**Background**

An integrator of delivery services supplies mountain huts and remote clinics. It needs a heavy-lift octocopter cargo drone, which it fits to one customer's site at a time. Crews bring the drone by van and often deliver where it cannot land. Each site has its own goods, so the integrator must be able to hang its own container in place of ours.

**Goals**

- Carry 30 kg for 23 minutes on one charge.
- Keep a box of 380 x 250 x 280 mm dry and in place.
- Lower the full load 12 m from hover, without letting it twist, and lift it back.
- Change container and batteries by hand, without tools.
- Stay controllable when any one motor, propeller or motor controller fails.
- Give the pilot a picture of the ground below, and a rotor stop that is independent of the flight controls.

**Constraints**

- Rotors within a circle of 3.5 m; height at most 1.4 m.
- Folded by hand, at most 1.75 m wide and 1.1 m high.
- Take-off mass with load at most 110 kg.
- Outdoor use from -20 to 43 °C, IP43, wind to 12 m/s.
- The sites' chargers take 12-cell lithium packs of 44.4 V.
- 30 drones a year, at a production cost of about EUR 32,000 each without batteries.
- The maker is a machining and sheet-metal shop. It has no laminating room and can spend at most EUR 10,000 on tooling for this product.

---

**What 30 kg asks of the rotors**

I budget 56 kg for the drone with batteries, but my estimate piece by piece comes to 64 kg. I therefore size for 94 kg at take-off. Each of the eight corners lifts 94 x 9.81 / 8 = 115 N in hover.

Full speed is 3,900 rpm against 2,600 in hover. Thrust rises by (3,900 / 2,600)² = 2.25, to 259 N a corner. That is the load case for arms, hinges and cargo gear.

**Eight corners, sixteen rotors**

One rotor at each corner is simplest, but a failed motor then leaves that corner with no lift. I put two counter-rotating rotors on each pod, with a motor and a controller each. If one stops, the other needs about √2 times the speed, or 3,700 rpm, and twice the torque. The price is that the lower rotor works in the upper one's wake.

The pods stand on a regular octagon, 1,098 mm from the centre. With 790 mm propellers the sweep is 2.99 m across, and neighbouring tips pass 50 mm apart.

Treating each pair as one disc of 0.49 m², the air moves at √(115 / (2 x 1.2 x 0.49)) = 9.9 m/s. Ideal power is 922 N x 9.9 = 9.1 kW. At an assumed 67 percent overall, hover takes about 13.5 kW.

With motor and controller at an assumed 85 percent, each rotor then needs some 720 W at the shaft, or 2.6 N m at 2,600 rpm. The direct-drive motor gives 2.8 N m rated and 6 N m peak. Its shaft runs in two 6901 bearings, and a screw with a large washer holds it in, because the upper rotor pulls on it in flight and the lower one hangs.

**Four packs**

Four packs of 1,332 Wh hold 5.33 kWh and weigh 20 kg. Using 93 percent of that in 23 minutes allows 12.9 kW. Three packs would save 5 kg but last only about 18 minutes. The four lie two by two on shelves in a sheet-metal body under the hub. A 120 mm fan blows along them.

**Arms that fold as forks**

Eight separate arms would need eight hinges and eight power connectors. Instead, four root arms each end in a fork with two pods, and the whole fork folds down by 95 degrees. That halves the hinges and connectors, which serves the cost aim.

At full thrust, two pods pull 519 N at 450 mm from the hinge, or 233 N m. The fork's face presses on the knuckle's top edge, 57 mm above the lower pin, so the pin takes 4.1 kN. An 8 mm pin in double shear sees 41 MPa. A ball lock pin through the upper lugs carries the arm's weight on the ground. A second hole for it holds the folded arm.

The root tube is 40 x 2 mm in 7075. Where its hub sleeve ends against the leg clamp, 788 mm from the pods, it stands alone and sees 409 N m and 189 MPa, well under its yield of about 500. That sum leaves out fatigue at the cross-bolt holes by the knuckle, which must be worked out before release.

Carbon arm tubes of the same size would save about 1.8 kg in all, or half a minute of flight. The shop cannot laminate them, and I expect bought ones to cost more. Drawn aluminium, sawn and cross-drilled in a jig, fits the price.

**Lowering the case without a twist**

A single line would let the case turn under the drone. I use two falls, 300 mm apart, from one drum with two grooves. They run through two spigots and along a hook bar.

Load, case and bar weigh about 346 N. On the full drum, at 37.25 mm, that is 12.9 N m against the winch's 24 rated. A spring brake holds the load without power, with 1.2 x 39 = 47 N m at the drum. Each groove takes 16 layers of 6 turns, which gives 15 m of drop.

In flight the line carries nothing. Each spigot's head sits on an 8 mm bolt in a lock block. The winch can lift the load by up to 3 mm, so the bolts are drawn unloaded. Four rubber bumpers steady the case; squeezing them at the dock briefly takes more torque.

One ball lock pin joins the hook bar to a yoke under the lid. Pulling it frees our case for the integrator's own container.

**How the pieces are made at 30 a year**

- Hub, knuckles, forks and clamps are milled, in 6061 or 7075. Motor bases, motor bells and pod halves are turned, then milled.
- Most body and case sheet is cut by laser and bent, in 5052 of 1.2 and 1.5 mm. Bends replace separate angles, and clinch nuts give threads in thin sheet.
- Covers, shroud, cable duct and corner guards are printed in nylon powder. Injection moulds would use up the tooling money.
- Case panels are vacuum formed in ASA over simple moulds, with a raised cross that stiffens them.
- Bus bars are copper, 16 x 6 mm, and tinned.

Bought in are the motors' stators and magnet rings, blades, packs, winch motor, gimbal camera, lidar, flight controller, radio, solenoid bolts and connectors.

**Power and signals across the folds**

Hover draws 13.5 kW / 44.4 V = 304 A. It runs from the packs through a pack bar and an arming plug to the plus bar, then through a 100 A fuse for each pod and a 70 A fuse on each controller's board. Nothing switched lies in that path.

The wires run inside the arms. At each fold they end in a docking connector in the hinge faces, so no wire bends there, and a fork comes off with its two pins, once the damper strut called for below is unhooked.

The stop has its own receiver, fuse and supply. It clamps all sixteen throttle lines even with the supply board dead.

**Assembly and service**

The floor comes first, with locks and winch, then walls, shelves and roof with its bars. Hub plate, hub block and root arms follow, drawn over the hanging wires. Then come deck, legs, forks with their pods, avionics, camera, packs, rear panel, door and case. Propellers go on last.

To change packs, the crew pulls the arming plug, turns two lever latches, opens the strap on each shelf and unplugs them.

**Check against the brief**

- 30 kg for 23 minutes: missed by about a minute. 4.96 kWh / 13.5 kW gives 22 minutes, still to be tested. Bought carbon arm tubes would win back about half of that. For 23, take-off mass must fall from 94 kg to 91, with the dampers below included. I know no cheap way, and each kilogram of dampers costs a third of a minute: will the buyer accept a smaller load, or 21 minutes?
- Box of 380 x 250 x 280 mm: met in size. The floor is flat for 425 mm, the pad eyes leave 280 mm, and 326 mm is free under the yoke. Dryness is to be tested. Without straps the box could slide, so two lashing straps with hooks for the eyes must come with each case; they aren't in the model yet. They are 25 mm wide and 1.5 m long; from eye to eye over the box takes 0.8 m.
- Lowering 12 m: met in length, with 15 m. Twist in wind is to be tested.
- Container and batteries by hand: met, without tools. Once the winch has set the case on the ground, one ball lock pin frees it; two lever latches, two straps and the plugs free the packs.
- One rotor lost: to be tested. The remaining rotor exceeds its rated torque, so the drone must land soon, and on drained packs it cannot quite double its thrust. At 1.8 times, its corner lacks a tenth of its lift, or 12 N, which the other corners must give. How long the motor bears 5.2 N m on a 43 °C day is still to be worked out, and limits the way to the landing place. A controller that fails short would blow the 100 A fuse its pod's two rotors share, and stop both, so each controller has its own of 70 A. A rotor left alone draws about 2.83 x 19 = 54 A, and its controller allows 63 A at most. A short-circuit test must show that the small fuse blows and the shared one holds.
- Picture of the ground: met, with a camera that tilts 90 degrees down.
- Independent stop: met in layout; to be tested.
- Rotor circle and height: met, 2.99 m of 3.5 and 1,242 mm of 1,400.
- Folded: met in size, about 1,570 mm wide of 1,750 with blades folded, and 983 mm high of 1,100 with mast down and whip antennas unscrewed. Folding safely by hand is missed until the struts below are fitted.
- Take-off mass: met, 86 kg by budget and 94 by estimate, of 110 allowed.
- Temperature, IP43 and wind: to be tested. I estimate 105 °C in the motors on a 43 °C day. On drained packs the thrust reserve falls to about 1.8. Lithium packs give less at -20 °C, so I must still work out how warm they have to start.
- 44.4 V packs: met, with 12 cells in series in each.
- Cost: not costed. Aluminium tube, four folds, printed covers and formed panels serve it. Quotes must set it against the EUR 32,000, and the panel moulds and jigs against the EUR 10,000 for tooling, before release.

Some weak spots are my own trade-offs. The legs have no dampers; with full load on slippery ground I expect them to bear a touchdown of 1 m/s, but not 1.5. Damped feet must bring that to 1.5. Their stroke, still to be worked out, must be added to the legs, because the case hangs only 50 mm off the ground; the folded height leaves 117 mm for it. Nothing brakes a fork as it is lowered by hand. A damper strut at each fold must slow it, or it can strike hands and shins. Its force, its stroke and its pivots, clear of the leg through all 95 degrees, are still to be worked out. Both needs are missed: the model below has neither damped feet nor struts. They hold up its release, and so does the flight time unless the buyer accepts less.

The case panels are 2.5 mm plastic, and I don't trust their riveted joints with the cargo's weight. Four aluminium strips of 20 x 1.5 mm carry it instead, from the case floor to the front rim and the hasp. At full thrust each takes 346 x 2.25 / 4 = 195 N, or 8 MPa beside its rivet hole. Their riveted joints still need a pull test.

design.py (build123d, millimetres) builds the pieces and their assembly, and ends with product, the parts list, where each made piece names the folder of its shop programs. Its other words: bodies: what moves as one, the first standing still; joins: how the copies of a body hold; joints: a tree, each at 0 in the pose drawn; stops: copies that meet at the end of a range; couples: gears, screws, belts and cables; cables: drawn only; order: each copy with the way it comes from, and how far; show: about six seconds of the product at work; carries: the load of its use; yearly: how many are made in a year; spec: the ratings, loads, sizes and flows of such a product; drives: what moves each axis; tools: tool points with their payload; balances: it walks, flies, swims or balances; tolerances: datums, sizes and fits that matter, by piece. Part 1 of 6:

FILE: design.py
"""Heavy-lift cargo drone: sixteen rotors in eight coaxial pods on four forked, folding arms, with a winch, a case and a gimbal camera."""

import math
from collections import defaultdict
from functools import cache

from build123d import *


# ---------------------------------------------------------------- layout
HEIGHT = 1242
ARM_Z = 825  # level of all arm tubes
FORK_XY, POD_XY = 420, 1015  # the pods stand on a regular octagon
FORK_R, BRANCH = FORK_XY * math.sqrt(2), POD_XY - FORK_XY
BRANCH_ANGLE = 45
BOND = 0.2  # bonded sockets are this much wider than their tubes
LEAD_IN = 0.5

# ---------------------------------------------------------------- hub and root arms
TUBE_D, ROOT_WALL, BRANCH_WALL = 40, 2, 2
SLEEVE_D, SLEEVE_END = 46, 227
HUB_FLAT, HUB_TOP, HUB_BOTTOM = 68, 29, -37  # eight-sided block: half its width, top and bottom from the arm level
HUB_WELL, HUB_SEAT, HUB_WAY = 54, 32, 36  # cable well, where the tubes seat, cable way behind the seat
HUB_BOLT_R, HUB_BOLT_HOLE = 50, 6.2
HUB_RELIEF_R, HUB_RELIEF_D = 53, 22  # lightening bores
HUB_PLATE_T, HUB_PLATE_EDGE = 4, ((52, 52), (110, 32), (224, 22))  # one edge of a plate arm: along, across
HANGER_X, HANGER_YS = 121, (100, 140)  # bolts that hang the body from the hub plate
RING_R, RING_FLAT = 27, 26  # collars round the root arms
COLLAR_AT, COLLAR_W, COLLAR_FOOT, COLLAR_SCREW = 214, 14, 19, 13
LEG_AT, LEG_DROP, LEG_LEAN, LEG_CLAMP_W = 245, 49, 28, 36  # the middle of the leg's seat, and its lean
LEG_D, LEG_WALL = 30, 1.5
LEG_CLAMP_DROP, LEG_HOLE = 59, 5.2
SOCKET_D, SOCKET_L, SOCKET_FLOOR, SOCKET_FLAT, SOCKET_FLAT_W, SOCKET_BOLT = 36, 52, 10, 17.3, 14, 38
SOCKET_PILOT_D, SOCKET_PILOT_H, SOCKET_M = 16, 3, 10  # the screw is of class 12.9, tightened to 60 N m
FOOT_D, FOOT_L, FOOT_R, FOOT_SOLE = 37, 32, 12, 9
LEG_REACH = FOOT_R + (ARM_Z - LEG_DROP - FOOT_R - (FOOT_D / 2 - FOOT_R) * math.sin(math.radians(LEG_LEAN))) / math.cos(math.radians(LEG_LEAN))

# ---------------------------------------------------------------- arm fold
FORK_BACK, FORK_HALF, FORK_ROUND = 29, 24, 8  # hinge face behind the fork's centre, half its height, edge radius
HINGE_R = FORK_R - FORK_BACK
BOSS_D, BOSS_FLAT, FORK_WAY, BRANCH_WAY = 47, 23, 34, 32
FORK_SEAT, FORK_END, FORK_BOLTS, FORK_WAY_END = 21, 56, (34, 48), -4  # along each branch
KNUCKLE_L, KNUCKLE_BLOCK, KNUCKLE_SEAT, KNUCKLE_BOLTS = 53, 23, 8, (31, 45)  # back from the hinge face
CROSS_HOLE = 4.2
PIN_D, PIN_Z, LUG_R, LUG_FLAT, LUG_HALF, LUG_GAP, LUG_ROOT = 8, 33, 8.7, 8, 9, 10.2, 16
FOLD, HEEL = 95, 22  # the heel lies under the knuckle, this far from the pin, when the arm is folded
EAR_ROOT, EAR_CORNER, STOW_AT = 14, 4, 15  # the lock pin holds the folded arm through a second hole, this far behind the hinge pin
BUSH_OD, BUSH_L, BUSH_FLANGE, BUSH_T = 10, 7.5, 15, 1
PIN_PLAY, PIN_HEAD_D, PIN_HEAD_H, PIN_TAIL = 0.04, 12, 3, 3.5
CLIP_GROOVE_D, CLIP_T, CLIP_OD, CLIP_PLAY = 6, 0.7, 12, 0.2  # DIN 6799
LOCK_GRIP, LOCK_TIP, LOCK_PLAY, LOCK_UNDERSIZE = 50, 7, 0.1, 0.06
GRIP_T, POWER_D, POWER_AT, SIGNAL_D, SIGNAL_AT = 8, 6, 7.5, 3.5, (12, 0)  # the wires' places in the tubes, and their grip at the pod
COUPLER_FLANGE, COUPLER_T, COUPLER_PLAY, COUPLER_LS = 38, 4, 0.2, (26, 16)  # a docking connector in the hinge faces, so that no wire crosses the fold: knuckle's half, fork's half
COUPLER_EAR, COUPLER_EAR_T, COUPLER_SCREW, COUPLER_THREAD, CONTACT_DS = 8, 2, 17, 7.5, (8, 6)  # the ears key it; the contacts pass the tubes' bolts, and are clipped in afterwards
GRIP_SQUEEZE, GRIP_PINCH, GRIP_SLIT = 0.4, 0.5, 0.3  # rubber plugs are this much wider than their bores, and their holes narrower than the wires

# ---------------------------------------------------------------- pods
POD_D, POD_WALL, POD_FLOOR = 95, 1.5, 2.5
POD_UPPER, POD_LOWER = 29, 46  # from the split to each end
PEDESTAL_D, PEDESTAL_H, PILOT_D = 56, 3.5, 30  # motor seat
BREAK_T, BREAK_BORE = 2, 30.4  # a ring of laminate keeps the stator's heat from the controller, and lifts the rotor's skirt to let its air out
MOTOR_LIFT = PEDESTAL_H + BREAK_T
POD_SCREW_X, POD_SCREW_Y, POD_BOSS, POD_RIB, POD_CORNER = 26.5, 32, 11, 7, 5.5
POD_SCREWS = [(i * POD_SCREW_X, j * POD_SCREW_Y) for i in (1, -1) for j in (1, -1)]
POD_HEAD_Z, POD_COUNTERBORE, WINDOW_W, WINDOW_H, WINDOW_R = 2.5, 8, 7, 12, 2.2
CLAMP_GAP, CLAMP_HEEL = 0.4, 12  # the halves meet only beyond the heel, so that their screws squeeze the socket; split and saddle are bedded in non-setting sealant
LEAD_AT, LEAD_SLOT, PHASE_D, PHASE_BEND = (38.5, 0), (22, 9), 3.2, 10  # each motor plugs into a socket in the pod's floor as it is set on its seat
PHASE_PLUG, PHASE_PLUG_L, PHASE_SOCKET_L, PHASE_POLES = (19, 6), 14, 14.5, 6
FEED_SOCKET, FEED_OUT = (16, 17), 8  # the controllers plug into a socket in the tube's end
DRAIN_D, POD_DRAINS = 3, [(0, 42.5), (0, -42.5), (-38, 0)]  # flush with the lower floor
BREATHER_Z, BREATHER_D, BREATHER_HOLE, BREATHER_WAY = 35, 20, 10, 5  # under the tube
SOCKET_IN, SOCKET_OUT = 21, 79  # the pod socket's ends, from the pod's axis
POD_COLLAR_D, POD_COLLAR_L, POD_COLLAR_FLAT = 50, 12, 24.3
POD_BOLT_AT = SOCKET_OUT - POD_COLLAR_L / 2
DOWEL_D, DOWEL_L, DOWEL_FOOT, DOWEL_PRESS = 4, 12, 30, 0.02
ESC_EDGE, ESC_CORNER, ESC_SCREW_Y = ((-20, 40), (18, 40), (18, 24), (33, 24)), 2, 21  # half of the controller's outline
PHASE_PAD_X, PHASE_PITCH, POWER_PAD, SIGNAL_SOCKET = 29.7, 15, (10.5, 35.5), (-15.8, 5.2)
ESC_SCREWS = [(0, ESC_SCREW_Y), (0, -ESC_SCREW_Y)]
ESC_FUSE_AT, ESC_FUSE = (-6, 33.5), (16, 9, 8)  # beside the plus pad: a shorted controller must not blow the fuse that both rotors share
BOARD_T, BOARD_HOLE = 1.6, 3.2
PAD_T, PAD_SPACER_D, PAD_WELL = 0.8, 6, 18  # the pad cures in place and sticks to floor and board, so it needs no pressure; the shaft's screw turns in its well

# ---------------------------------------------------------------- motors, from the pedestal outward
MOTOR_PCD = 42
MOTOR_SCREWS = [(MOTOR_PCD / 2 * math.cos(math.radians(a)), MOTOR_PCD / 2 * math.sin(math.radians(a))) for a in (45, 135, 225, 315)]
BASE_PILOT_H, BASE_RIM_D, BASE_FLOOR, BASE_WALL, TOWER_D, TOWER_H = 4, 60, 4.5, 1.5, 30, 20.5
STATOR_D, STATOR_BORE, STATOR_Z, STATOR_H, STATOR_SLOTS, END_TURN = 85, 56, 4, 12, 36, 3.5
AIR_GAP, MAGNET_T, MAGNETS = 0.5, 2.2, 42
BAND_Z, BAND_H = -2.5, 28
BAND_BORE = STATOR_D + 2 * (AIR_GAP + MAGNET_T)
BEARING_ID, BEARING_OD, BEARING_W, BEARING_RING, SHOULDER_BORE = 12, 24, 6, 15.8, 21  # 6901
BEARING_SEAT = BEARING_OD - 0.01  # N7
BELL_Z, BELL_RIM, BELL_BOSS_D, PROP_Z = BAND_Z + BAND_H, 2, 33, 36.5
BELL_SPIGOT, VENT_D, VENT_R = 2.5, 23, 28.5
SHAFT_SEAT_D, SHAFT_PRESS, SHAFT_HEAD_D, SHAFT_HEAD_H, SHAFT_SHORT = 14.5, 0.04, 18, 3, 0.5
SPACER_D, SPACER_BORE, SPACER_Z = 15, 12.2, BEARING_W - BASE_PILOT_H  # between the inner rings, so that the shaft's screw does not load the balls
PROP_PCD = 26
PROP_SCREWS = [(x * PROP_PCD / MOTOR_PCD, y * PROP_PCD / MOTOR_PCD) for x, y in MOTOR_SCREWS]

# ---------------------------------------------------------------- propellers
PROP_D, PROP_TURN = 790, 22.5  # the blades stand along the ring's tangent
PROP_HUB_L, PROP_HUB_W, PROP_HUB_T, PROP_BOSS_L, PROP_PLATE_T = 90, 26, 6, 30, 4
BLADE_PIVOT, BLADE_ROOT_W, BLADE_GAP, BLADE_NECK = 30, 24, 10, 22
BLADE_PIN_D, BLADE_PIN_M, BLADE_PIN_PLAY = 6, 5, 0.02  # shoulder screw ISO 7379; its shoulder runs through the reamed holes of hub and clamp plate
BLADE_PIN_L = PROP_HUB_T + BLADE_GAP + PROP_PLATE_T
BLADE_WASHER = (5.3, 12, 2)  # hardened; the nut draws it against the shoulder's end
BLADE_FACE_D, BLADE_FACE_T, BLADE_SPRING = 14, 0.5, 0.6  # flanges of the root's PTFE-lined bushes; fitted height of the wave washer, 1.6 when free
BLADE_ROOT_T = BLADE_GAP - BLADE_SPRING - 2 * BLADE_FACE_T
BLADE_Z = PROP_Z + PROP_HUB_T + BLADE_FACE_T + BLADE_ROOT_T / 2
BLADE_ROWS = [  # radius, chord, thickness, pitch angle, leading edge ahead of the spar
    (46, 21, 7.6, 0, 10.5), (55, 22, 7.6, 2, 11), (70, 33, 7.2, 21.5, 14), (92, 53, 6.4, 27.5, 18), (120, 62, 5.4, 24, 19), (165, 59, 4.6, 18.5, 19),
    (225, 50, 3.8, 13.5, 17), (290, 39, 2.9, 10.5, 14), (345, 30, 2.3, 8.5, 11), (378, 23, 1.8, 8, 8), (PROP_D / 2, 12, 1.2, 8, 2)]
BLADE_FOLD = 180 - math.degrees(math.atan2(PROP_HUB_W / 2, BLADE_PIVOT - PROP_BOSS_L / 2) + math.asin(BLADE_ROOT_W / 2 / math.hypot(PROP_HUB_W / 2, BLADE_PIVOT - PROP_BOSS_L / 2)))

# ---------------------------------------------------------------- body
BODY_X, BODY_Y, BODY_Z0 = 130, 200, 454
ROOF_Z = ARM_Z + HUB_BOTTOM - HUB_PLATE_T
SHEET, BEND_R, ROOF_R, APRON = 1.2, 1.5, 6, 38
FLOOR_T = 3
FLOOR_Z = BODY_Z0 + FLOOR_T
FLANGE, JAMB, WALL_NOTCH = 18, 24, 6  # rivets and the hub plate are bedded in sealant, which also fills the corner notches
RIVET_HOLE, RIVET_X = 4.1, 120
CLINCH = {4: (5.4, 7.9, 2), 5: (6.4, 8.7, 2), 6: (8.7, 11, 4)}  # shank, body, height
ROOF_RIVET_YS, FLOOR_RIVET_YS, BACK_SCREW_ZS = (-178, 0, 178), (-170, -85, -28, 28, 85, 170), (485, 715)
APRON_RIVET_Z = 757
WELL_D = 50
SHELF_ZS, SHELF_Y0, SHELF_Y1, SHELF_LIP, SHELF_STOP, SHELF_RIVET_DROP, SHELF_RIVET_YS = (545, 642), -172, 182, 11, 34, 10, (-150, -50, 50, 150)
SHELF_NOTCH = (60, 16)  # in each flange, to pass the winch motor's end
SHELF_SLOT, SHELF_SLOT_X, SHELF_SLOT_PITCH, SHELF_SLOTS = (64, 18), 52, 36, 7
PACK_W, PACK_L, PACK_H, PACK_GAP, PACK_HANDLE = 100, 346, 84, 2, 24
PACK_BUFFER, HANDLE_ZS, PLUG_ZS, PACK_LEAD_D = 2, (38, 50), (56, 74), 8
PACK_Y1 = SHELF_Y1 - SHEET - PACK_BUFFER
HOOP_Y, HOOP_W, HOOP_PLAY, HOOP_SCREW_X, HOOP_FOOT = 110, 20, 0.5, 112, 119  # the packs slide in under two hoops
STRAP_Z, STRAP_W, STRAP_T = 4, 25, 1.5  # it runs level through the hoops, round packs and rear stop, and closes just behind the door
PACK_X = PACK_GAP + PACK_W
HOOP_X = PACK_X + STRAP_T + HOOP_PLAY
LINER_T, SIDE_LINER, END_LINER = 8, (370, 74), (200, 210)
LINER_Z, LINER_WINDOW = 615, (146, 124)
FAN_Z, FAN_S, FAN_T, FAN_PITCH, FAN_HOLE, FAN_FLANGE, FAN_BORE, FAN_HUB, FAN_STRUT = 630, 120, 25, 105, 4.3, 4, 115.6, 42, 3.4  # on the rear panel; it blows forward along the packs
FAN_BLADES, FAN_BLADE_T, FAN_BLADE_LEAN = 7, 1.3, 38
AIR_SLOT, GRILLE_PITCH, GRILLE_ROWS = 8, 11, 9  # stainless gauze of 0.8 mesh is bonded behind all air slots
OUTLET_L, OUTLET_X, OUTLET_PITCH, OUTLET_ROWS = 54, 79, 16, 9  # in the floor
HOOD_W, HOOD_DEPTH, HOOD_WALL, HOOD_SCREW = 126, 60, 1.5, (66, 40)  # it takes its air from below
DOOR_GAP, DOOR_SCREW_X, LATCH_Z = 0.6, 114, 736
LATCH_HOLE, LATCH_STUD, LATCH_PIN, LATCH_SLOT, LATCH_LEVER = 12, 5, (11, 2), (12.5, 5.6), 44  # quarter-turn latches: a cross pin turns behind a slot in the jamb
DOOR_TOP = ROOF_Z - APRON - DOOR_GAP
SEAL_W, SEAL_T, SEAL_LIP = 16, 2, 0.5  # behind the top seams; the seams at the floor drain the body, far below the packs
DOOR_HINGE_X, DOOR_HINGE_L, DOOR_KNUCKLE_D, DOOR_LEAF, DOOR_RIVET_X, DOOR_RIVET_AT = 78, 36, 5.4, 24, 10, 16
DOOR_AXIS_Y, DOOR_AXIS_Z = -BODY_Y + 0.8, FLOOR_Z + 3
PANEL_AT, PANEL_SIZE, PANEL_RIVET = (-15, -143), (118, 42, 6), (53, 15)  # the arming socket's panel on the roof
ARMING_AT, ARMING_BODY, ARMING_SCREW, ARMING_POLE, ARMING_TERMINAL, ARMING_PLUG = (8, 0), (42, 26), (26, 9), 10, 7, (46, 30, 54)
LOOP_X, LOOP_PITCH, LOOP_D, LOOP_GROMMET, LOOP_GROMMET_T = -36, 14, 11, 17, 8
LOOP_Z, LOOP_RS = 908, (33, 48.5)  # the arches of the two cables
BAR_L, BAR_W, BAR_T, BAR_YS, BAR_PITCH = 205, 16, 6, {"pack": -104, "plus": 140, "minus": 170}, 13.5
BAR_POSTS, POST_HS, POST_D = {"pack": 2, "plus": 6, "minus": 6}, {"pack": 19, "plus": 19, "minus": 35}, 14  # posts: pitches from the middle, heights
TONGUE_W = 26  # the pack bar's tongue, which is screwed to the arming socket
FUSE_PITCH, FUSE_BODY, FUSE_TAB, FUSE_POST_D = 30, (12, 14, 8), (11, 0.8), 12  # one bolt-down fuse for each pod
LUGS = {6: (10, 1.7, 23, 5.5, 3.8, 8), 10: (11, 1.8, 27, 6.5, 4.5, 9), 16: (12, 2, 30, 7.5, 5.5, 11), 35: (15, 2.4, 39, 10.6, 8.2, 15)}  # by mm2: palm's width and thickness, length, tube, its bore and length
HOLDER_X, HOLDER, HOLDER_SCREW, HOLDER_PITCH = 87, (30, 60, 24), 18, 11  # the small consumers' fuses
SHIELD_X, SHIELD_YS, SHIELD_Z, SHIELD_WALL, SHIELD_SCREW = 105, (-166, 183), 729, 1.5, ((78, -161), (100, 40))  # the cover under the bars
PACK_LEAD_XS, LEAD_WINDOW = (46, 58, 94.5), 16  # where leads pass through its front and its rear
DUCT_W, DUCT_WALL, DUCT_YS, DUCT_Z, DUCT_R, DUCT_END = 14.4, 1.2, (70, 176), 766.8, 9, 745  # it carries the small cables over the bars and down behind the cover
DUCT_SCREWS, DUCT_LANE = [(10.5, 90), (-10.5, 160)], 4

# ---------------------------------------------------------------- winch and cargo lock
DRUM_Z, DRUM_CORE, DRUM_WOUND, DRUM_D, DRUM_W = 500, 28, 76, 82, 9  # two narrow grooves, each for 16 layers of 6 turns: 15.7 m
DRUM_WEB, DRUM_CHEEK, DRUM_BOSS_D, DRUM_BOSS_T, DRUM_HUB_D, DRUM_HUB_L = 3, 4, 48, 8, 26, 13
DRUM_PIN_D, DRUM_PIN_L, LINE_D, LINE_L = 5, 26, 1.5, 15000
LINE_Y = 150  # two falls, which keep the case square; each sheave stands in the plane of its own groove, so the fleet angle is 1.6 degrees at most
ANCHOR_HOLE, ANCHOR_AT, ANCHOR_R, ANCHOR_ANGLE, ANCHOR_THREAD, ANCHOR_EYE = 2.5, 15.5, 19, 40, 7.5, (4.2, 7.4, 1)  # each end passes through its cheek, and its spliced eye lies under a screw
STOP_Y, STOP_D = 75, 10  # two balls on the line in the hook bar: if one fall parts, the other holds the load
CRADLE_GAP, CRADLE_HALF, CRADLE_H, CRADLE_SCREW = LINE_D / 2, 47, 11, (17.5, 40)  # the guard's fins stand close round the cheeks, so that no loop can leave its groove
PRESSER_W, PRESSER_T, PRESSER_KNEE, PRESSER_FOOT, PRESSER_SCREWS = 8, 0.3, 60, 20, (66, 75)  # a leaf presses on each coil, and keeps it tight when the line is slack
PRESSER_L, PRESSER_LIP, PRESSER_LIP_ANGLE, PRESSER_FREE = 74, 4, 30, 26  # free, it stands so many degrees steeper, and still bears on the bare core
WINCH_SHAFT_D, WINCH_D, WINCH_L, WINCH_PILOT, WINCH_SCREW = 15, 79, 80, 40, 21
BRACKET_T, MOTOR_BRACKET_HALF, KEEL_HALF, KEEL_H, KEEL_ROUND, KEEL_SCREW_YS = 10, 30, 172, 24, 9, (18, 100)  # the bracket's keel ties the two lock blocks
PEDESTAL_X, PEDESTAL_HALF, PEDESTAL_SCREW = -49, 17, 8
BLOCK_X, BLOCK_Y, BLOCK_H, BLOCK_BORE, BLOCK_SCREW, BLOCK_TIE = 28, 24, 37, 29, (21, 17), (14, 17)
MOUTH_D, MOUTH_R, DOCK_HOLE = 40, 3, 40.4  # the block's trumpet mouth lines the hole in the floor
BOLT_D, BOLT_PLAY, BOLT_FLOAT, BOLT_Z, BOLT_TIP, BOLT_ROUND, BOLT_STROKE = 8, 0.04, 0.5, 15, 9, 2, 7  # the bolt runs in the block's reamed way, and floats in its solenoid
SOLENOID_AT, SOLENOID_L, SOLENOID_W, SOLENOID_H, SOLENOID_SCREWS = BLOCK_Y + 1, 42, 26, 27, (12, 32)
SHEAVE_D, SHEAVE_W, SHEAVE_R, SHEAVE_Z, SHEAVE_AXLE, SHEAVE_BASE = 22, 6, 9, 15, 5, 3  # SHEAVE_R: at the line's middle
GUIDE_BORE, GUIDE_D, GUIDE_FLANGE, GUIDE_T, GUIDE_R = 3, 7, 10, 2, 2  # a ceramic eye under each sheave takes the line's lean
SENSOR_AT, SENSOR_L, SENSOR_OUT = (-10, -62), 30, 2.4  # it sees the hook bar come home
GROMMET_HOLE, GROMMET_BORE = 14, 10
BUMPER_AT, BUMPER_D, BUMPER_H = (120, 125), 20, 40  # the locked case squeezes them by 3
BUMPER_WASHER = (4.3, BUMPER_D, 2)  # between floor and bumper, so that it still presses when the load draws the floor down
HOOK_W, HOOK_H, HOOK_WALL, HOOK_L, HOOK_GAP, HOOK_PIN_Z = 40, 30, 2, 340, 3, 9  # gap and pin: above the lid
HOOK_PIN_GRIP = 45  # the pin's balls stand clear of the bar's far wall
TAB_L, TAB_H, TAB_PLAY = 24, 16, 0.3  # the yoke's tab, by which the case is pinned into the hook bar
SPIGOT_FLANGE, SPIGOT_FLANGE_T, SPIGOT_NECK, SPIGOT_HEAD, SPIGOT_TIP, SPIGOT_M, SPIGOT_TAIL, SPIGOT_BORE = 36, 3, 16, 28, 12, 12, 12, 5
SPIGOT_HEAD_H, SPIGOT_MOUTHS = 12, (2, 3)  # the mouths' radii, below and above

# ---------------------------------------------------------------- camera and lidar
CAMERA_Y, NECK_W, NECK_R = -330, 60, 24
SHROUD_D, SHROUD_H, SHROUD_WALL, SHROUD_SCREW_R = 156, 50, 2, 73
SHROUD_SCREWS = [(SHROUD_SCREW_R, 0), (0, SHROUD_SCREW_R), (-SHROUD_SCREW_R, 0)]
DAMPER_D, DAMPER_H, DAMPER_WAIST, CAMERA_DAMPER = 15, 15, 8, (50, 42)  # camera and autopilot float at 12 to 14 Hz, a third of the rotors' speed
CARRIER_T, CARRIER_R, GIMBAL_SCREW = 2, 10, 18
BALL_Z, BALL_D, BALL_AHEAD, BALL_CHEEK = 308, 90, 17, 35.5
PAN = -138  # where the camera looks, from +x
PAN_FACE, ROLL_FACE = 80, -48  # the faces between the gimbal's links, from the pan axis at the ball's level
LIDAR_FACE, LIDAR_W, LIDAR_SCREW_X, LIDAR_SCREW_DROP = 80, 54, 19, 8

# ---------------------------------------------------------------- avionics bay and mast
DECK_T, DECK_Z, GASKET_T, GASKET_SQUEEZE = 3, ARM_Z + HUB_TOP, 3, 1
COVER_X, COVER_Y, COVER_CORNER, COVER_WALL = 105, 115, 56, 2
COVER_Z = DECK_Z + DECK_T + GASKET_T - GASKET_SQUEEZE
COVER_H, COVER_RIDGE, COVER_EAVE, COVER_FLANGE = 76, 50, 51, 3
RIB_X, RIB_Y, RIB_T, RIB_H, MAST_PAD = 32, 17, 3, 18, 6  # under the mast
EAR_D, EAR_OUT, EAR_ALONG, EAR_HOLE, EAR_FOOT = 11, 5, 22, 3.8, 7  # the feet set the gasket's squeeze
WHIP_XS, WHIP_Y, WHIP_L = (-63, -21, 21, 63), -35, 118
MODULE, MODULE_AT, RECEIVER, RECEIVER_AT = (30, 24, 12), (74, -46), (30, 20, 10), (76, 48)  # the flight controller's two supplies, and the remote stop, whose own supply lies opposite
DECK_WELL = 30
TRAY_SIZE, TRAY_DAMPER, AUTOPILOT, AUTOPILOT_SCREW = (170, 56, 2), (76, 18), (94, 44, 30), (40, 16)
SUPPLY_Y, SUPPLY_SIZE, SUPPLY_SCREW, STANDOFF_H = 74, (110, 56), (50, 23), 8
POD_SOCKETS = [(10.5 * (k - 3.5), -23.5) for k in range(8)]  # on the supply board
SOCKETS = {**{name: (4 + 11.5 * (k % 4), 8 + 13 * (k // 4)) for k, name in enumerate(("gimbal", "radio", "lidar", "fan", "dock", "winch", "packs", "stop"))},
           "lock 1": (42, -11.5), "lock 2": (-42, -11.5), "autopilot": (0, -10), "feed": (-49, 8)}
RADIO_Y, RADIO, RADIO_SCREW = -76, (86, 52, 20), 49
MAST_D, MAST_WALL = 16, 1
CLEVIS_X, CLEVIS_Y, CLEVIS_T, CHEEK_T, CHEEK_R, CLEVIS_SCREW = 22, 20, 4, 5, 8, 19
TANG_T, TANG_R, TANG_TOP, MAST_PLUG, MAST_WAY, MAST_WAY_Z = 16, 10, 16, 22, 5, 10
MAST_LOCK_Y, MAST_PIN_D, MAST_PIN_GRIP, TANG_TOE = -13, 5, 30, 19  # the lock pin lies ahead of the pivot
MAST_LEAD_AT, MAST_LEAD_D = (0, -38), 3
MAST_LOOP_Y, MAST_LOOP_Z, MAST_LOOP_R = -55, 42, 10  # the lead's slack for the mast's fold: its front, its top over the cover and its bend
PUCK_D, PUCK_H, PUCK_SCREW = 68, 15, 27
HEAD_PLATE_D, HEAD_PLATE_T, HEAD_NECK_D, HEAD_NECK_L = 64, 3, 20, 12

# ---------------------------------------------------------------- cargo case
CASE_X, CASE_Y, CASE_Z0, CASE_Z1, CASE_CHAMFER = 250, 195, 62, 415, 35
CASE_SHEET, CASE_BEND, CASE_NOTCH = 1.5, 2, 3
LID_Z, SEAM, LID_GASKET_H = 356, 3, 4  # the lid's edge squeezes a sponge strip that stands on the panels
RIM_Z0, RIM_TOP, RIM_RIVET_Z, RIM_RIVET_X, RIM_RIVET_Y = 331, 361, 343, 150, 100  # strips inside the panels, which rise into the lid like the posts; their butts are sealed
CAP_H, CAP_RIB = 16, 4  # the caps at the posts' heads
RAIL_D, RAIL_WALL, RAIL_Y, RAIL_OUT = 10, 1.5, 130, 20  # a bright rail along each end of the lid
RAIL_POST_W, RAIL_POST_R, RAIL_SOCKET, RAIL_RIVET = 16, 9, 12, 16
PANEL_T, PANEL_Z0, EMBOSS, EMBOSS_SLOPE = 2.5, 98, 7, 13
PANEL_H = LID_Z - SEAM - PANEL_Z0
CROSS = [(0, 198), (42, 198), (96, 228), (176, 228), (188, 204), (126, 122), (176, 54), (164, 37), (52, 37), (22, 66), (0, 66)]  # half of the raised cross: across, up
END_CROSS = 0.72  # the end panels' cross is this much narrower
UPSTAND_Z, POST_FLANGE, POST_T = 131, 22, 1.2
POST_BOND, TAPE_W, TAPE_IN = 0.5, 19, 11  # foam tape, since panels and posts grow differently
RAIL_RIVET_Z, RAIL_RIVET_XS, RAIL_RIVET_YS, GUARD_RIVET_IN = 113, (-130, -55, 55, 130), (-55, 55), 49
LOAD_STRIP_W, LOAD_STRIP_ZS = 20, (102, 352)  # inside the front and rear panels, they hang the floor from the front rim and the hasp
GUARD_T, GUARD_LAP, GUARD_TOP, GUARD_TAB, CASE_FOOT = 2.5, 44, 150, 62, 12
LID_GUARD_RIVET = 54
LOOP_AT, LOOP_W, LOOP_RIVET, LOOP_RIVET_Z, LOOP_SLOT = 154, 100, 40, 367, 56
FRAME_X, FRAME_Y, FRAME_H, FRAME_RIVETS = 170, 97, 18, ((155, 82), (45, 82))
CASE_HINGE_L, CASE_HINGE_LEAF, CASE_HINGE_RIVETS, CASE_HINGE_RIVET_AT, CASE_HINGE_OFF = 140, 18, (-55, 0, 55), 11, 3
YOKE_T, YOKE_MIDDLE, YOKE_END, YOKE_LEG, YOKE_SCREW = 20, 22, 10, 14.5, 85  # it takes the load from the hook bar to the hinge and the hasp; its tab is bedded in sealant
HASP_W, HASP_NOSE, HASP_ZS, HASP_RIVETS = 70, 20, (318, 374), ((24, 326), (-24, 326), (24, RIM_RIVET_Z), (-24, RIM_RIVET_Z))  # inside the rear panel
CASE_PIN_D, CASE_PIN_GRIP, CASE_PIN_WAY = 6, 20, 6.5
STAY_HOLE, STAY_Y, STAY_DROP, STAY_Z = 4.1, -60, 11, 338  # two cords keep the lid from falling back
EYE_AT, EYE_BASE, EYE_SCREW, EYE_ROD, EYE_R, EYE_RISE = (150, 148), (52, 16, 2), 19, 5, 9, 8  # pad eyes on the floor, close to its bends, keep the load in the middle
WEEP_AT, WEEP_D, WEEP_PATCH = (10, 139), 4, (36, 12, 0.3)  # two vents low in the front panel, with gauze behind
CASE_DRAIN_X = 200  # two drains of that size in the floor, with gauze bonded over them

# ---------------------------------------------------------------- screws
PITCH = {3: 0.5, 4: 0.7, 5: 0.8, 6: 1, 8: 1.25, 10: 1.5, 12: 1.75}
CLEAR = {3: 3.4, 4: 4.5, 5: 5.5, 6: 6.6, 8: 8.5, 10: 10.5, 12: 12.5}
FRAME_THREAD, KEEL_THREAD, SOCKET_THREAD, POD_THREAD, PROP_THREAD, SHAFT_THREAD = 9, 12, 23, 9, 7.5, 11  # depths of blind threads
CAP_HEAD = {3: (5.5, 2.5), 4: (7, 3), 5: (8.5, 4), 6: (10, 5), 10: (16, 8)}  # diameter, key
BUTTON_HEAD = {3: (5.7, 2), 4: (7.6, 2.5), 5: (9.5, 3), 6: (10.5, 4)}
LOCK_NUT = {4: (7, 3.2, 5), 5: (8, 4.7, 6.2)}  # across flats, hexagon, height

DOWN, UP = (Align.CENTER, Align.CENTER, Align.MAX), (Align.CENTER, Align.CENTER, Align.MIN)
MIDDLE = ((0, 0),)


def corners(x, y):
    return [(i * x, j * y) for i in (1, -1) for j in (1, -1)]


def pair(x, y=0):
    return [(x, y), (-x, y)]


def swapped(spots):
    return [(y, x) for x, y in spots]


def polar(r, angle):
    return r * math.cos(math.radians(angle)), r * math.sin(math.radians(angle))


def level(z):
    return Plane.XY.offset(z)


def underside(z):
    return Plane((0, 0, z), x_dir=(1, 0, 0), z_dir=(0, 0, -1))


def facing(angle, distance):
    """An upright face that looks along angle: its x runs level, its y up."""
    return Plane((*polar(distance, angle), 0), x_dir=(*polar(1, angle + 90), 0), z_dir=(*polar(1, angle), 0))


def holes(d, depth, on, spots=MIDDLE):
    """Holes that go into the face on."""
    with Locations(on), Locations(*spots):
        Cylinder(d / 2, depth, align=DOWN, mode=Mode.SUBTRACT)


def seat(d, depth, on):
    """A bore with its lead-in."""
    holes(d, depth, on)
    with Locations(on):
        Cone(d / 2, d / 2 + LEAD_IN, LEAD_IN, align=DOWN, mode=Mode.SUBTRACT)


def tapped(m, depth, on, spots=MIDDLE):
    """Blind threads, drilled three pitches deeper."""
    holes(m, depth, on, spots)
    holes(m - PITCH[m], depth + 3 * PITCH[m], on, spots)


def bosses(d, height, on, spots=MIDDLE):
    with Locations(on), Locations(*spots):
        Cylinder(d / 2, height, align=UP)


def block(x0, x1, y0, y1, z0, z1, mode=Mode.ADD):
    with Locations(((x0 + x1) / 2, (y0 + y1) / 2, (z0 + z1) / 2)):
        Box(abs(x1 - x0), abs(y1 - y0), abs(z1 - z0), mode=mode)


def outline(points, on=Plane.XY, radius=0):
    with BuildSketch(on) as sketch:
        with BuildLine():
            Polyline(*points, close=True)
        make_face()
        if radius:
            fillet(sketch.vertices(), radius)
    return sketch.sketch


def turned(points):
    """Revolves (diameter, z) points about z."""
    revolve(outline([(d / 2, z) for d, z in points], Plane.XZ), Axis.Z)


def flatted(d, flat, on):
    """A round with a flat above and below, for bolt heads and nuts."""
    with BuildSketch(on) as sketch:
        Circle(d / 2)
        Rectangle(2 * d, 2 * flat, mode=Mode.INTERSECT)
    return sketch.sketch


def bent(points, t, r, on):
    """The section of a bent sheet: one face runs through points, the metal lies to their left, r is the inside radius."""
    points = [Vector(p) for p in points]
    ways = [(b - a).normalized() for a, b in zip(points, points[1:])]
    lefts = [Vector(-w.Y, w.X) for w in ways]
    other = [p + (a + b) * (t / (1 + a.dot(b))) for p, a, b in zip(points, lefts[:1] + lefts, lefts + lefts[-1:])]
    with BuildSketch(on) as sketch:
        with BuildLine():
            Polyline(*points, *other[::-1], close=True)
        make_face()
        for k in range(1, len(points) - 1):
            inner, outer = (other[k], points[k]) if ways[k - 1].cross(ways[k]).Z > 0 else (points[k], other[k])
            fillet(sketch.vertices().sort_by_distance(inner)[0], r)
            fillet(sketch.vertices().sort_by_distance(outer)[0], r + t)
    return sketch.sketch


def tube(d, wall, z0, z1):
    turned([(d, z0), (d, z1), (d - 2 * wall, z1), (d - 2 * wall, z0)])


# ================================================================ hub, root arms and legs
HUB_BOLTS = [polar(HUB_BOLT_R, a) for a in (45, 135, 225, 315)]
HANGERS = [p for y in HANGER_YS for p in corners(HANGER_X, y)]
COLLAR_HOLES = [tuple(Vector(COLLAR_AT, s * COLLAR_SCREW).rotate(Axis.Z, a))[:2] for a in (45, 135, 225, 315) for s in (1, -1)]
SEAT = Pos(LEG_AT, 0, -LEG_DROP) * Rot(0, -LEG_LEAN, 0)  # the leg's seat on its arm; the leg runs down its z


@cache
def make_hub_block():
    with BuildPart() as part:
        with BuildSketch(level(HUB_BOTTOM)):
            RegularPolygon(HUB_FLAT, 8, major_radius=False, rotation=22.5)
            Circle(HUB_WELL / 2, mode=Mode.SUBTRACT)
            with PolarLocations(HUB_RELIEF_R, 4, 45):
                Circle(HUB_RELIEF_D / 2, mode=Mode.SUBTRACT)
            with PolarLocations(HUB_BOLT_R, 4):
                Circle(HUB_BOLT_HOLE / 2, mode=Mode.SUBTRACT)
        extrude(amount=HUB_TOP - HUB_BOTTOM)
        for angle in (0, 90, 180, 270):
            seat(SLEEVE_D + BOND, HUB_FLAT - HUB_SEAT, facing(angle, HUB_FLAT))
            holes(HUB_WAY, HUB_FLAT - HUB_WAY / 2, facing(angle, HUB_FLAT))
    return part.part


@cache
def make_hub_plate():
    arm = [(u, -v) for u, v in HUB_PLATE_EDGE[1:]] + list(HUB_PLATE_EDGE[::-1])
    with BuildPart() as part:
        extrude(outline([Vector(p).rotate(Axis.Z, a) for a in (45, 135, 225, 315) for p in arm], radius=5), HUB_PLATE_T)
        holes(WELL_D, HUB_PLATE_T, level(HUB_PLATE_T))
        holes(CLEAR[6], HUB_PLATE_T, level(HUB_PLATE_T), HUB_BOLTS)
        holes(CLEAR[5], HUB_PLATE_T, level(HUB_PLATE_T), HANGERS + COLLAR_HOLES)
    return part.part


@cache
def make_root_tube():
    """Along z, which is the distance from the hub's axis; x is up."""
    with BuildPart() as part:
        tube(TUBE_D, ROOT_WALL, HUB_SEAT, HINGE_R - KNUCKLE_SEAT)
        holes(HUB_BOLT_HOLE, TUBE_D, facing(0, TUBE_D / 2), [(0, HUB_BOLT_R)])
        holes(CROSS_HOLE, TUBE_D, facing(0, TUBE_D / 2), [(0, HINGE_R - b) for b in KNUCKLE_BOLTS])
        holes(LEG_HOLE, TUBE_D, facing(90, TUBE_D / 2), [(0, LEG_AT)])
    return part.part


@cache
def make_root_sleeve():
    with BuildPart() as part:
        tube(SLEEVE_D, (SLEEVE_D - TUBE_D - BOND) / 2, HUB_SEAT, SLEEVE_END)
        holes(HUB_BOLT_HOLE, SLEEVE_D, facing(0, SLEEVE_D / 2), [(0, HUB_BOLT_R)])
    return part.part


def ring_on_foot(drop, on):
    with BuildSketch(on) as sketch:
        Circle(RING_R)
        Rectangle(2 * RING_FLAT, 2 * RING_R, mode=Mode.INTERSECT)
        waist = -math.sqrt(RING_R**2 - RING_FLAT**2)
        add(outline([(-RING_FLAT, waist), (-COLLAR_FOOT, -drop), (COLLAR_FOOT, -drop), (RING_FLAT, waist)]))
    return sketch.sketch


@cache
def make_root_collar():
    with BuildPart() as part:
        extrude(ring_on_foot(-HUB_BOTTOM, Plane.YZ), COLLAR_W / 2, both=True)
        seat(SLEEVE_D + BOND, COLLAR_W, facing(0, COLLAR_W / 2))
        tapped(5, FRAME_THREAD, underside(HUB_BOTTOM), [(0, COLLAR_SCREW), (0, -COLLAR_SCREW)])
    return part.part


@cache
def make_leg_clamp():
    sole = Plane(Pos(-LEG_AT, 0, 0) * SEAT * Rot(180, 0, 0))
    with BuildPart() as part:
        extrude(ring_on_foot(LEG_CLAMP_DROP, Plane.YZ), LEG_CLAMP_W / 2, both=True)
        split(bisect_by=sole, keep=Keep.BOTTOM)
        seat(TUBE_D + BOND, LEG_CLAMP_W, facing(0, LEG_CLAMP_W / 2))
        seat(SOCKET_PILOT_D, SOCKET_PILOT_H + 0.5, sole)
        tapped(SOCKET_M, SOCKET_THREAD, sole)
        holes(LEG_HOLE, 2 * RING_R, facing(-90, RING_R))
    return part.part


LEG_SOCKET_OUTSIDE = [(SOCKET_PILOT_D - 1.06, SOCKET_PILOT_H), (SOCKET_PILOT_D - 0.06, SOCKET_PILOT_H - 0.5), (SOCKET_PILOT_D - 0.06, 0), (SOCKET_D, 0), (SOCKET_D, -SOCKET_L)]
LEG_SOCKET_INSIDE = [(LEG_D + BOND + 1, -SOCKET_L), (LEG_D + BOND, 0.5 - SOCKET_L), (LEG_D + BOND, -SOCKET_FLOOR), (CLEAR[SOCKET_M], -SOCKET_FLOOR)]


@cache
def make_leg_socket():
    with BuildPart() as part:
        turned([*LEG_SOCKET_OUTSIDE, *LEG_SOCKET_INSIDE, (CLEAR[SOCKET_M], SOCKET_PILOT_H)])
        for s in (1, -1):
            block(s * SOCKET_FLAT, s * SOCKET_D, -SOCKET_D, SOCKET_D, -SOCKET_BOLT - SOCKET_FLAT_W / 2, -SOCKET_BOLT + SOCKET_FLAT_W / 2, Mode.SUBTRACT)
        holes(LEG_HOLE, SOCKET_D, facing(0, SOCKET_D / 2), [(0, -SOCKET_BOLT)])
    return part.part


@cache
def make_leg():
    with BuildPart() as part:
        tube(LEG_D, LEG_WALL, FOOT_SOLE - LEG_REACH, -SOCKET_FLOOR)
        holes(LEG_HOLE, LEG_D, facing(0, LEG_D / 2), [(0, -SOCKET_BOLT)])
    return part.part


@cache
def make_foot():
    with BuildPart() as part:
        Cylinder(FOOT_D / 2, FOOT_L, align=UP)
        fillet(part.edges().sort_by(Axis.Z)[0], FOOT_R)
        fillet(part.edges().sort_by(Axis.Z)[-1], 1.5)
        holes(LEG_D, FOOT_L - FOOT_SOLE, level(FOOT_L))
    return part.part


# ================================================================ arm fold
LUG_RISE = PIN_Z - FORK_HALF
KNUCKLE_PINS = [(0, PIN_Z), (0, -PIN_Z), (-STOW_AT, -PIN_Z)]


def lug(points, x, side, nose):
    """A lug's side view: an eye round the upper (side 1) or lower pin, flat where its nose overhangs, and what ties it to its block."""
    with BuildSketch(Plane.XZ) as sketch:
        with Locations((x, side * PIN_Z)):
            Circle(LUG_R)
        with Locations((x, side * (PIN_Z - LUG_FLAT - 1))):
            Rectangle(2 * LUG_R, 2, mode=Mode.SUBTRACT)
        add(outline([(x - nose * u, side * (PIN_Z + v)) for u, v in points][::-nose * side]))
    return sketch.sketch


def knuckle_lug(side):
    """The lower ear reaches back to the hole that holds the folded arm."""
    if side < 0:
        return lug([(0, 0), (0, -LUG_RISE), (KNUCKLE_BLOCK, -LUG_RISE), (KNUCKLE_BLOCK, LUG_R - EAR_CORNER), (KNUCKLE_BLOCK - EAR_CORNER, LUG_R), (0, LUG_R)], 0, -1, 1)
    root = EAR_ROOT - LUG_R
    with BuildSketch(Plane.XZ) as sketch:
        add(Plane.XZ.to_local_coords(lug([(0, 0), (0, -LUG_RISE), (EAR_ROOT, -LUG_RISE), (EAR_ROOT, root - LUG_RISE), (LUG_R, root - LUG_RISE), (LUG_R, 0)], 0, 1, 1)))
        with Locations((-EAR_ROOT, FORK_HALF + root)):
            Circle(root, mode=Mode.SUBTRACT)
    return sketch.sketch


COUPLER_SCREWS = pair(COUPLER_SCREW, -COUPLER_SCREW)


def coupler_flange(on, grow=0):
    with BuildSketch(on) as flange:
        Circle((COUPLER_FLANGE + grow) / 2)
        for x, y in COUPLER_SCREWS:
            SlotCenterPoint((x / 2, y / 2), (x, y), COUPLER_EAR + grow)
    return flange.sketch


def coupler_seat(face, depth):
    """The cable way behind a hinge face, with the pocket and the threads for the docking connector."""
    floor = face.offset(-COUPLER_T)
    extrude(coupler_flange(face, COUPLER_PLAY), -COUPLER_T, mode=Mode.SUBTRACT)
    seat(FORK_WAY, depth - COUPLER_T, floor)
    tapped(3, COUPLER_THREAD, floor, COUPLER_SCREWS)


def knuckle_boss():
    return flatted(BOSS_D, BOSS_FLAT, facing(180, KNUCKLE_BLOCK))


@cache
def make_knuckle():
    """The fixed half of the fold; the hinge face lies on x = 0."""
    with BuildPart() as part:
        block(-KNUCKLE_BLOCK, 0, -FORK_HALF, FORK_HALF, -FORK_HALF, FORK_HALF)
        for s in (1, -1):
            extrude(knuckle_lug(s), FORK_HALF, both=True)
            block(-KNUCKLE_L, KNUCKLE_L, -LUG_GAP, LUG_GAP, s * FORK_HALF, s * 2 * PIN_Z, Mode.SUBTRACT)
        extrude(knuckle_boss(), KNUCKLE_L - KNUCKLE_BLOCK)
        seat(TUBE_D + BOND, KNUCKLE_L - KNUCKLE_SEAT, facing(180, KNUCKLE_L))
        coupler_seat(facing(0, 0), KNUCKLE_L)
        holes(CROSS_HOLE, 2 * BOSS_FLAT, level(BOSS_FLAT), [(-b, 0) for b in KNUCKLE_BOLTS])
        holes(PIN_D, 2 * FORK_HALF, facing(-90, FORK_HALF), KNUCKLE_PINS)
    return part.part


FORK_CROTCH = FORK_HALF * math.sqrt(2)
FORK_PLAN = [(FORK_CROTCH, 0), (0, FORK_CROTCH), (-FORK_BACK, FORK_HALF), (-FORK_BACK, -FORK_HALF), (0, -FORK_CROTCH)]
FORK_CROSS_BOLTS = [polar(b, s * BRANCH_ANGLE) for s in (1, -1) for b in FORK_BOLTS]
HEEL_X, HEEL_DROP = tuple(Vector(-HEEL, LUG_RISE).rotate(Axis.Z, FOLD).multiply(-1))[:2]
FORK_LOCKS = [(-FORK_BACK, PIN_Z), tuple(Vector(-FORK_BACK, -PIN_Z) + Vector(-STOW_AT, 0).rotate(Axis.Z, FOLD))[:2]]  # spread, folded


def fork_lug(side):
    """The upper one takes the lock pin, the lower one the hinge pin and the heel."""
    if side > 0:
        shoulder = polar(LUG_R, math.degrees(math.acos(LUG_R / LUG_ROOT)))
        return lug([(0, 0), (0, -LUG_RISE), (LUG_ROOT, -LUG_RISE), (LUG_ROOT, 0), shoulder], -FORK_BACK, 1, -1)
    knee = HEEL_DROP + (LUG_R - HEEL_X) * math.tan(math.radians(FOLD))
    return lug([(0, 0), (0, -LUG_RISE), (LUG_ROOT, -LUG_RISE), (LUG_ROOT, 0), (LUG_R, HEEL_DROP), (-HEEL_X, HEEL_DROP), (-LUG_R, knee), (-LUG_R, 0)], -FORK_BACK, -1, -1)


@cache
def make_fork():
    with BuildPart() as part:
        extrude(outline(FORK_PLAN), FORK_HALF, both=True)
        fillet([e for e in part.edges().filter_by(Plane.XY) if e.center().X < 0 and abs(e.center().Y) > FORK_HALF], FORK_ROUND)
        for s in (1, -1):
            extrude(fork_lug(s), LUG_HALF, both=True)
            extrude(flatted(BOSS_D, BOSS_FLAT, facing(s * BRANCH_ANGLE, FORK_HALF)), FORK_END - FORK_HALF)
        for s in (1, -1):
            seat(TUBE_D + BOND, FORK_END - FORK_SEAT, facing(s * BRANCH_ANGLE, FORK_END))
            holes(BRANCH_WAY, FORK_END - FORK_WAY_END, facing(s * BRANCH_ANGLE, FORK_END))
        coupler_seat(facing(180, FORK_BACK), FORK_BACK - FORK_WAY_END)
        holes(CROSS_HOLE, 2 * BOSS_FLAT, level(BOSS_FLAT), FORK_CROSS_BOLTS)
        holes(PIN_D + LOCK_PLAY, 2 * LUG_HALF, facing(-90, LUG_HALF), FORK_LOCKS)
        holes(BUSH_OD, 2 * LUG_HALF, facing(-90, LUG_HALF), [(-FORK_BACK, -PIN_Z)])
    return part.part


PIN_GROOVE = -2 * FORK_HALF - CLIP_PLAY  # from under the head
PIN_END = PIN_GROOVE - PIN_TAIL
HINGE_PIN = [(PIN_D - PIN_PLAY - 1.2, PIN_END), (PIN_D - PIN_PLAY, PIN_END + 0.6), (PIN_D - PIN_PLAY, 0), (PIN_HEAD_D, 0), (PIN_HEAD_D, PIN_HEAD_H - 0.5), (PIN_HEAD_D - 1, PIN_HEAD_H)]

@cache
def make_hinge_pin():
    with BuildPart() as part:
        turned([(0, PIN_END), *HINGE_PIN, (0, PIN_HEAD_H)])
        groove = outline([(CLIP_GROOVE_D / 2, PIN_GROOVE), (PIN_D, PIN_GROOVE), (PIN_D, PIN_GROOVE - CLIP_T - 0.1), (CLIP_GROOVE_D / 2, PIN_GROOVE - CLIP_T - 0.1)], Plane.XZ)
        revolve(groove, Axis.Z, mode=Mode.SUBTRACT)
    return part.part


@cache
def make_hinge_clip():
    with BuildPart() as part:
        with BuildSketch():
            Circle(CLIP_OD / 2)
            Circle(CLIP_GROOVE_D / 2, mode=Mode.SUBTRACT)
            add(outline([(0, -2.6), (3, -2.6), (CLIP_OD / 2, -4), (CLIP_OD / 2, 4), (3, 2.6), (0, 2.6)]), mode=Mode.SUBTRACT)
        extrude(amount=CLIP_T)
    return part.part


@cache
def make_hinge_bush():
    with BuildPart() as part:
        turned([(PIN_D, BUSH_T), (BUSH_FLANGE, BUSH_T), (BUSH_FLANGE, 0), (BUSH_OD, 0), (BUSH_OD, BUSH_T - BUSH_L + 0.6), (BUSH_OD - 0.4, BUSH_T - BUSH_L), (PIN_D, BUSH_T - BUSH_L)])
    return part.part


@cache
def make_lock_pin(size, grip):
    """A ball lock pin with a button head, drawn with its balls in."""
    d, tip = size - LOCK_UNDERSIZE, -grip - LOCK_TIP
    with BuildPart() as part:
        turned([(0, tip), (d - 2, tip), (d, tip + 1), (d, 0), (d + 4, 0), (d + 2, 3), (d + 2, 5), (d + 8, 7), (d + 8, 10), (d - 2, 10), (d - 2, 13), (0, 13)])
    return part.part


def wire_holes(d, spots):
    """Holes that pinch their wires, each slit to the rim, so that a finished harness can be laid in."""
    for x, y in spots:
        with Locations(Pos(x, y) * Rot(0, 0, math.degrees(math.atan2(y, x)))):
            Cylinder((d - GRIP_PINCH) / 2, GRIP_T, align=UP, mode=Mode.SUBTRACT)
            Box(TUBE_D, GRIP_SLIT, GRIP_T, align=(Align.MIN, Align.CENTER, Align.MIN), mode=Mode.SUBTRACT)


@cache
def make_coupler(length):
    """Half of the docking connector, as mated: its contacts and its sealing rim lie on z = 0."""
    d = FORK_WAY - COUPLER_PLAY
    with BuildPart() as part:
        turned([(0, -1), (d, -1), (d, 0), (COUPLER_FLANGE, 0), (COUPLER_FLANGE, -COUPLER_T), (d, -COUPLER_T), (d, 1 - length), (d - 2, -length), (0, -length)])
        extrude(coupler_flange(level(-COUPLER_T)), COUPLER_EAR_T)
        bosses(CONTACT_DS[0], 1, level(-1), corners(POWER_AT, POWER_AT))
        bosses(CONTACT_DS[1], 1, level(-1), pair(*SIGNAL_AT))
        holes(CLEAR[3], COUPLER_T, Plane.XY, COUPLER_SCREWS)
    return part.part


@cache
def make_tube_plug():
    """It shuts the branch tube towards the pod, and carries the feed socket."""
    with BuildPart() as part:
        with BuildSketch():
            Circle((TUBE_D - 2 * BRANCH_WALL + GRIP_SQUEEZE) / 2)
            RectangleRounded(*FEED_SOCKET, 2, mode=Mode.SUBTRACT)
        extrude(amount=GRIP_T)
        wire_holes(SIGNAL_D, [SIGNAL_AT])
    return part.part


FEED_WAYS = [(0, s * FEED_SOCKET[1] / 4) for s in (1, -1)]


@cache
def make_feed_socket():
    with BuildPart() as part:
        with BuildSketch():
            RectangleRounded(*FEED_SOCKET, 2)
        extrude(amount=GRIP_T + FEED_OUT)
        with BuildSketch(level(GRIP_T + FEED_OUT)):
            with Locations(*FEED_WAYS):
                SlotOverall(13.6, 6.1)
        extrude(amount=-FEED_OUT, mode=Mode.SUBTRACT)
    return part.part


@cache
def make_feed_plug():
    """Its shoulder lies on z = 0."""
    with BuildPart() as part:
        with BuildSketch():
            RectangleRounded(FEED_SOCKET[0], 8, 2)
        extrude(amount=FEED_OUT)
        with BuildSketch():
            SlotOverall(13.5, 6)
        extrude(amount=0.5 - FEED_OUT)
    return part.part


@cache
def make_branch_tube():
    """Along z, which is the distance from the fork's centre; x is up."""
    with BuildPart() as part:
        tube(TUBE_D, BRANCH_WALL, FORK_SEAT, BRANCH - SOCKET_IN)
        holes(CROSS_HOLE, TUBE_D, facing(0, TUBE_D / 2), [(0, z) for z in (*FORK_BOLTS, BRANCH - POD_BOLT_AT)])
        holes(DOWEL_D + 0.1, TUBE_D / 2, facing(180, TUBE_D / 2), [(0, BRANCH - POD_SCREW_X)])
    return part.part


# ================================================================ pods
POD_SOCKET_OUTSIDE = [(SLEEVE_D - 1, -SOCKET_IN), (SLEEVE_D, -SOCKET_IN - 0.5), (SLEEVE_D, POD_COLLAR_L - SOCKET_OUT), (POD_COLLAR_D, POD_COLLAR_L - SOCKET_OUT), (POD_COLLAR_D, -SOCKET_OUT)]
POD_SOCKET_INSIDE = [(TUBE_D + BOND + 1, -SOCKET_OUT), (TUBE_D + BOND, 0.5 - SOCKET_OUT), (TUBE_D + BOND, -SOCKET_IN)]


@cache
def make_pod_socket():
    """Along z, from the pod's axis; x is up."""
    with BuildPart() as part:
        turned(POD_SOCKET_OUTSIDE + POD_SOCKET_INSIDE)
        for s in (1, -1):
            block(s * POD_COLLAR_FLAT, s * POD_COLLAR_D, -POD_COLLAR_D, POD_COLLAR_D, -SOCKET_OUT, -SOCKET_IN, Mode.SUBTRACT)
        holes(CROSS_HOLE, POD_COLLAR_D, facing(0, POD_COLLAR_D / 2), [(0, -POD_BOLT_AT)])
        holes(DOWEL_D + 0.1, SLEEVE_D / 2, facing(180, SLEEVE_D / 2), [(0, -POD_SCREW_X)])
    return part.part


def pod_room():
    """The inside of a pod half: the rib that carries the socket parts it in two, and the outer bosses run on to the wall, round the drain windows."""
    with BuildSketch() as room:
        Circle(POD_D / 2 - POD_WALL - POD_CORNER)
        with Locations((-POD_SCREW_X, 0)):
            Rectangle(POD_RIB + 2 * POD_CORNER, POD_D, mode=Mode.SUBTRACT)
        with Locations(*POD_SCREWS):
            Circle(POD_BOSS / 2 + POD_CORNER, mode=Mode.SUBTRACT)
        with Locations(*POD_SCREWS[:2]):
            Rectangle(POD_D, POD_BOSS + 2 * POD_CORNER, align=(Align.MIN, Align.CENTER), mode=Mode.SUBTRACT)
        offset(amount=POD_CORNER)
    return room.sketch


def lead_slot(size, on, grow=0):
    with BuildSketch(on) as slot:
        with Locations(LEAD_AT):
            SlotOverall(size[0] + grow, size[1] + grow, rotation=90)
    return slot.sketch
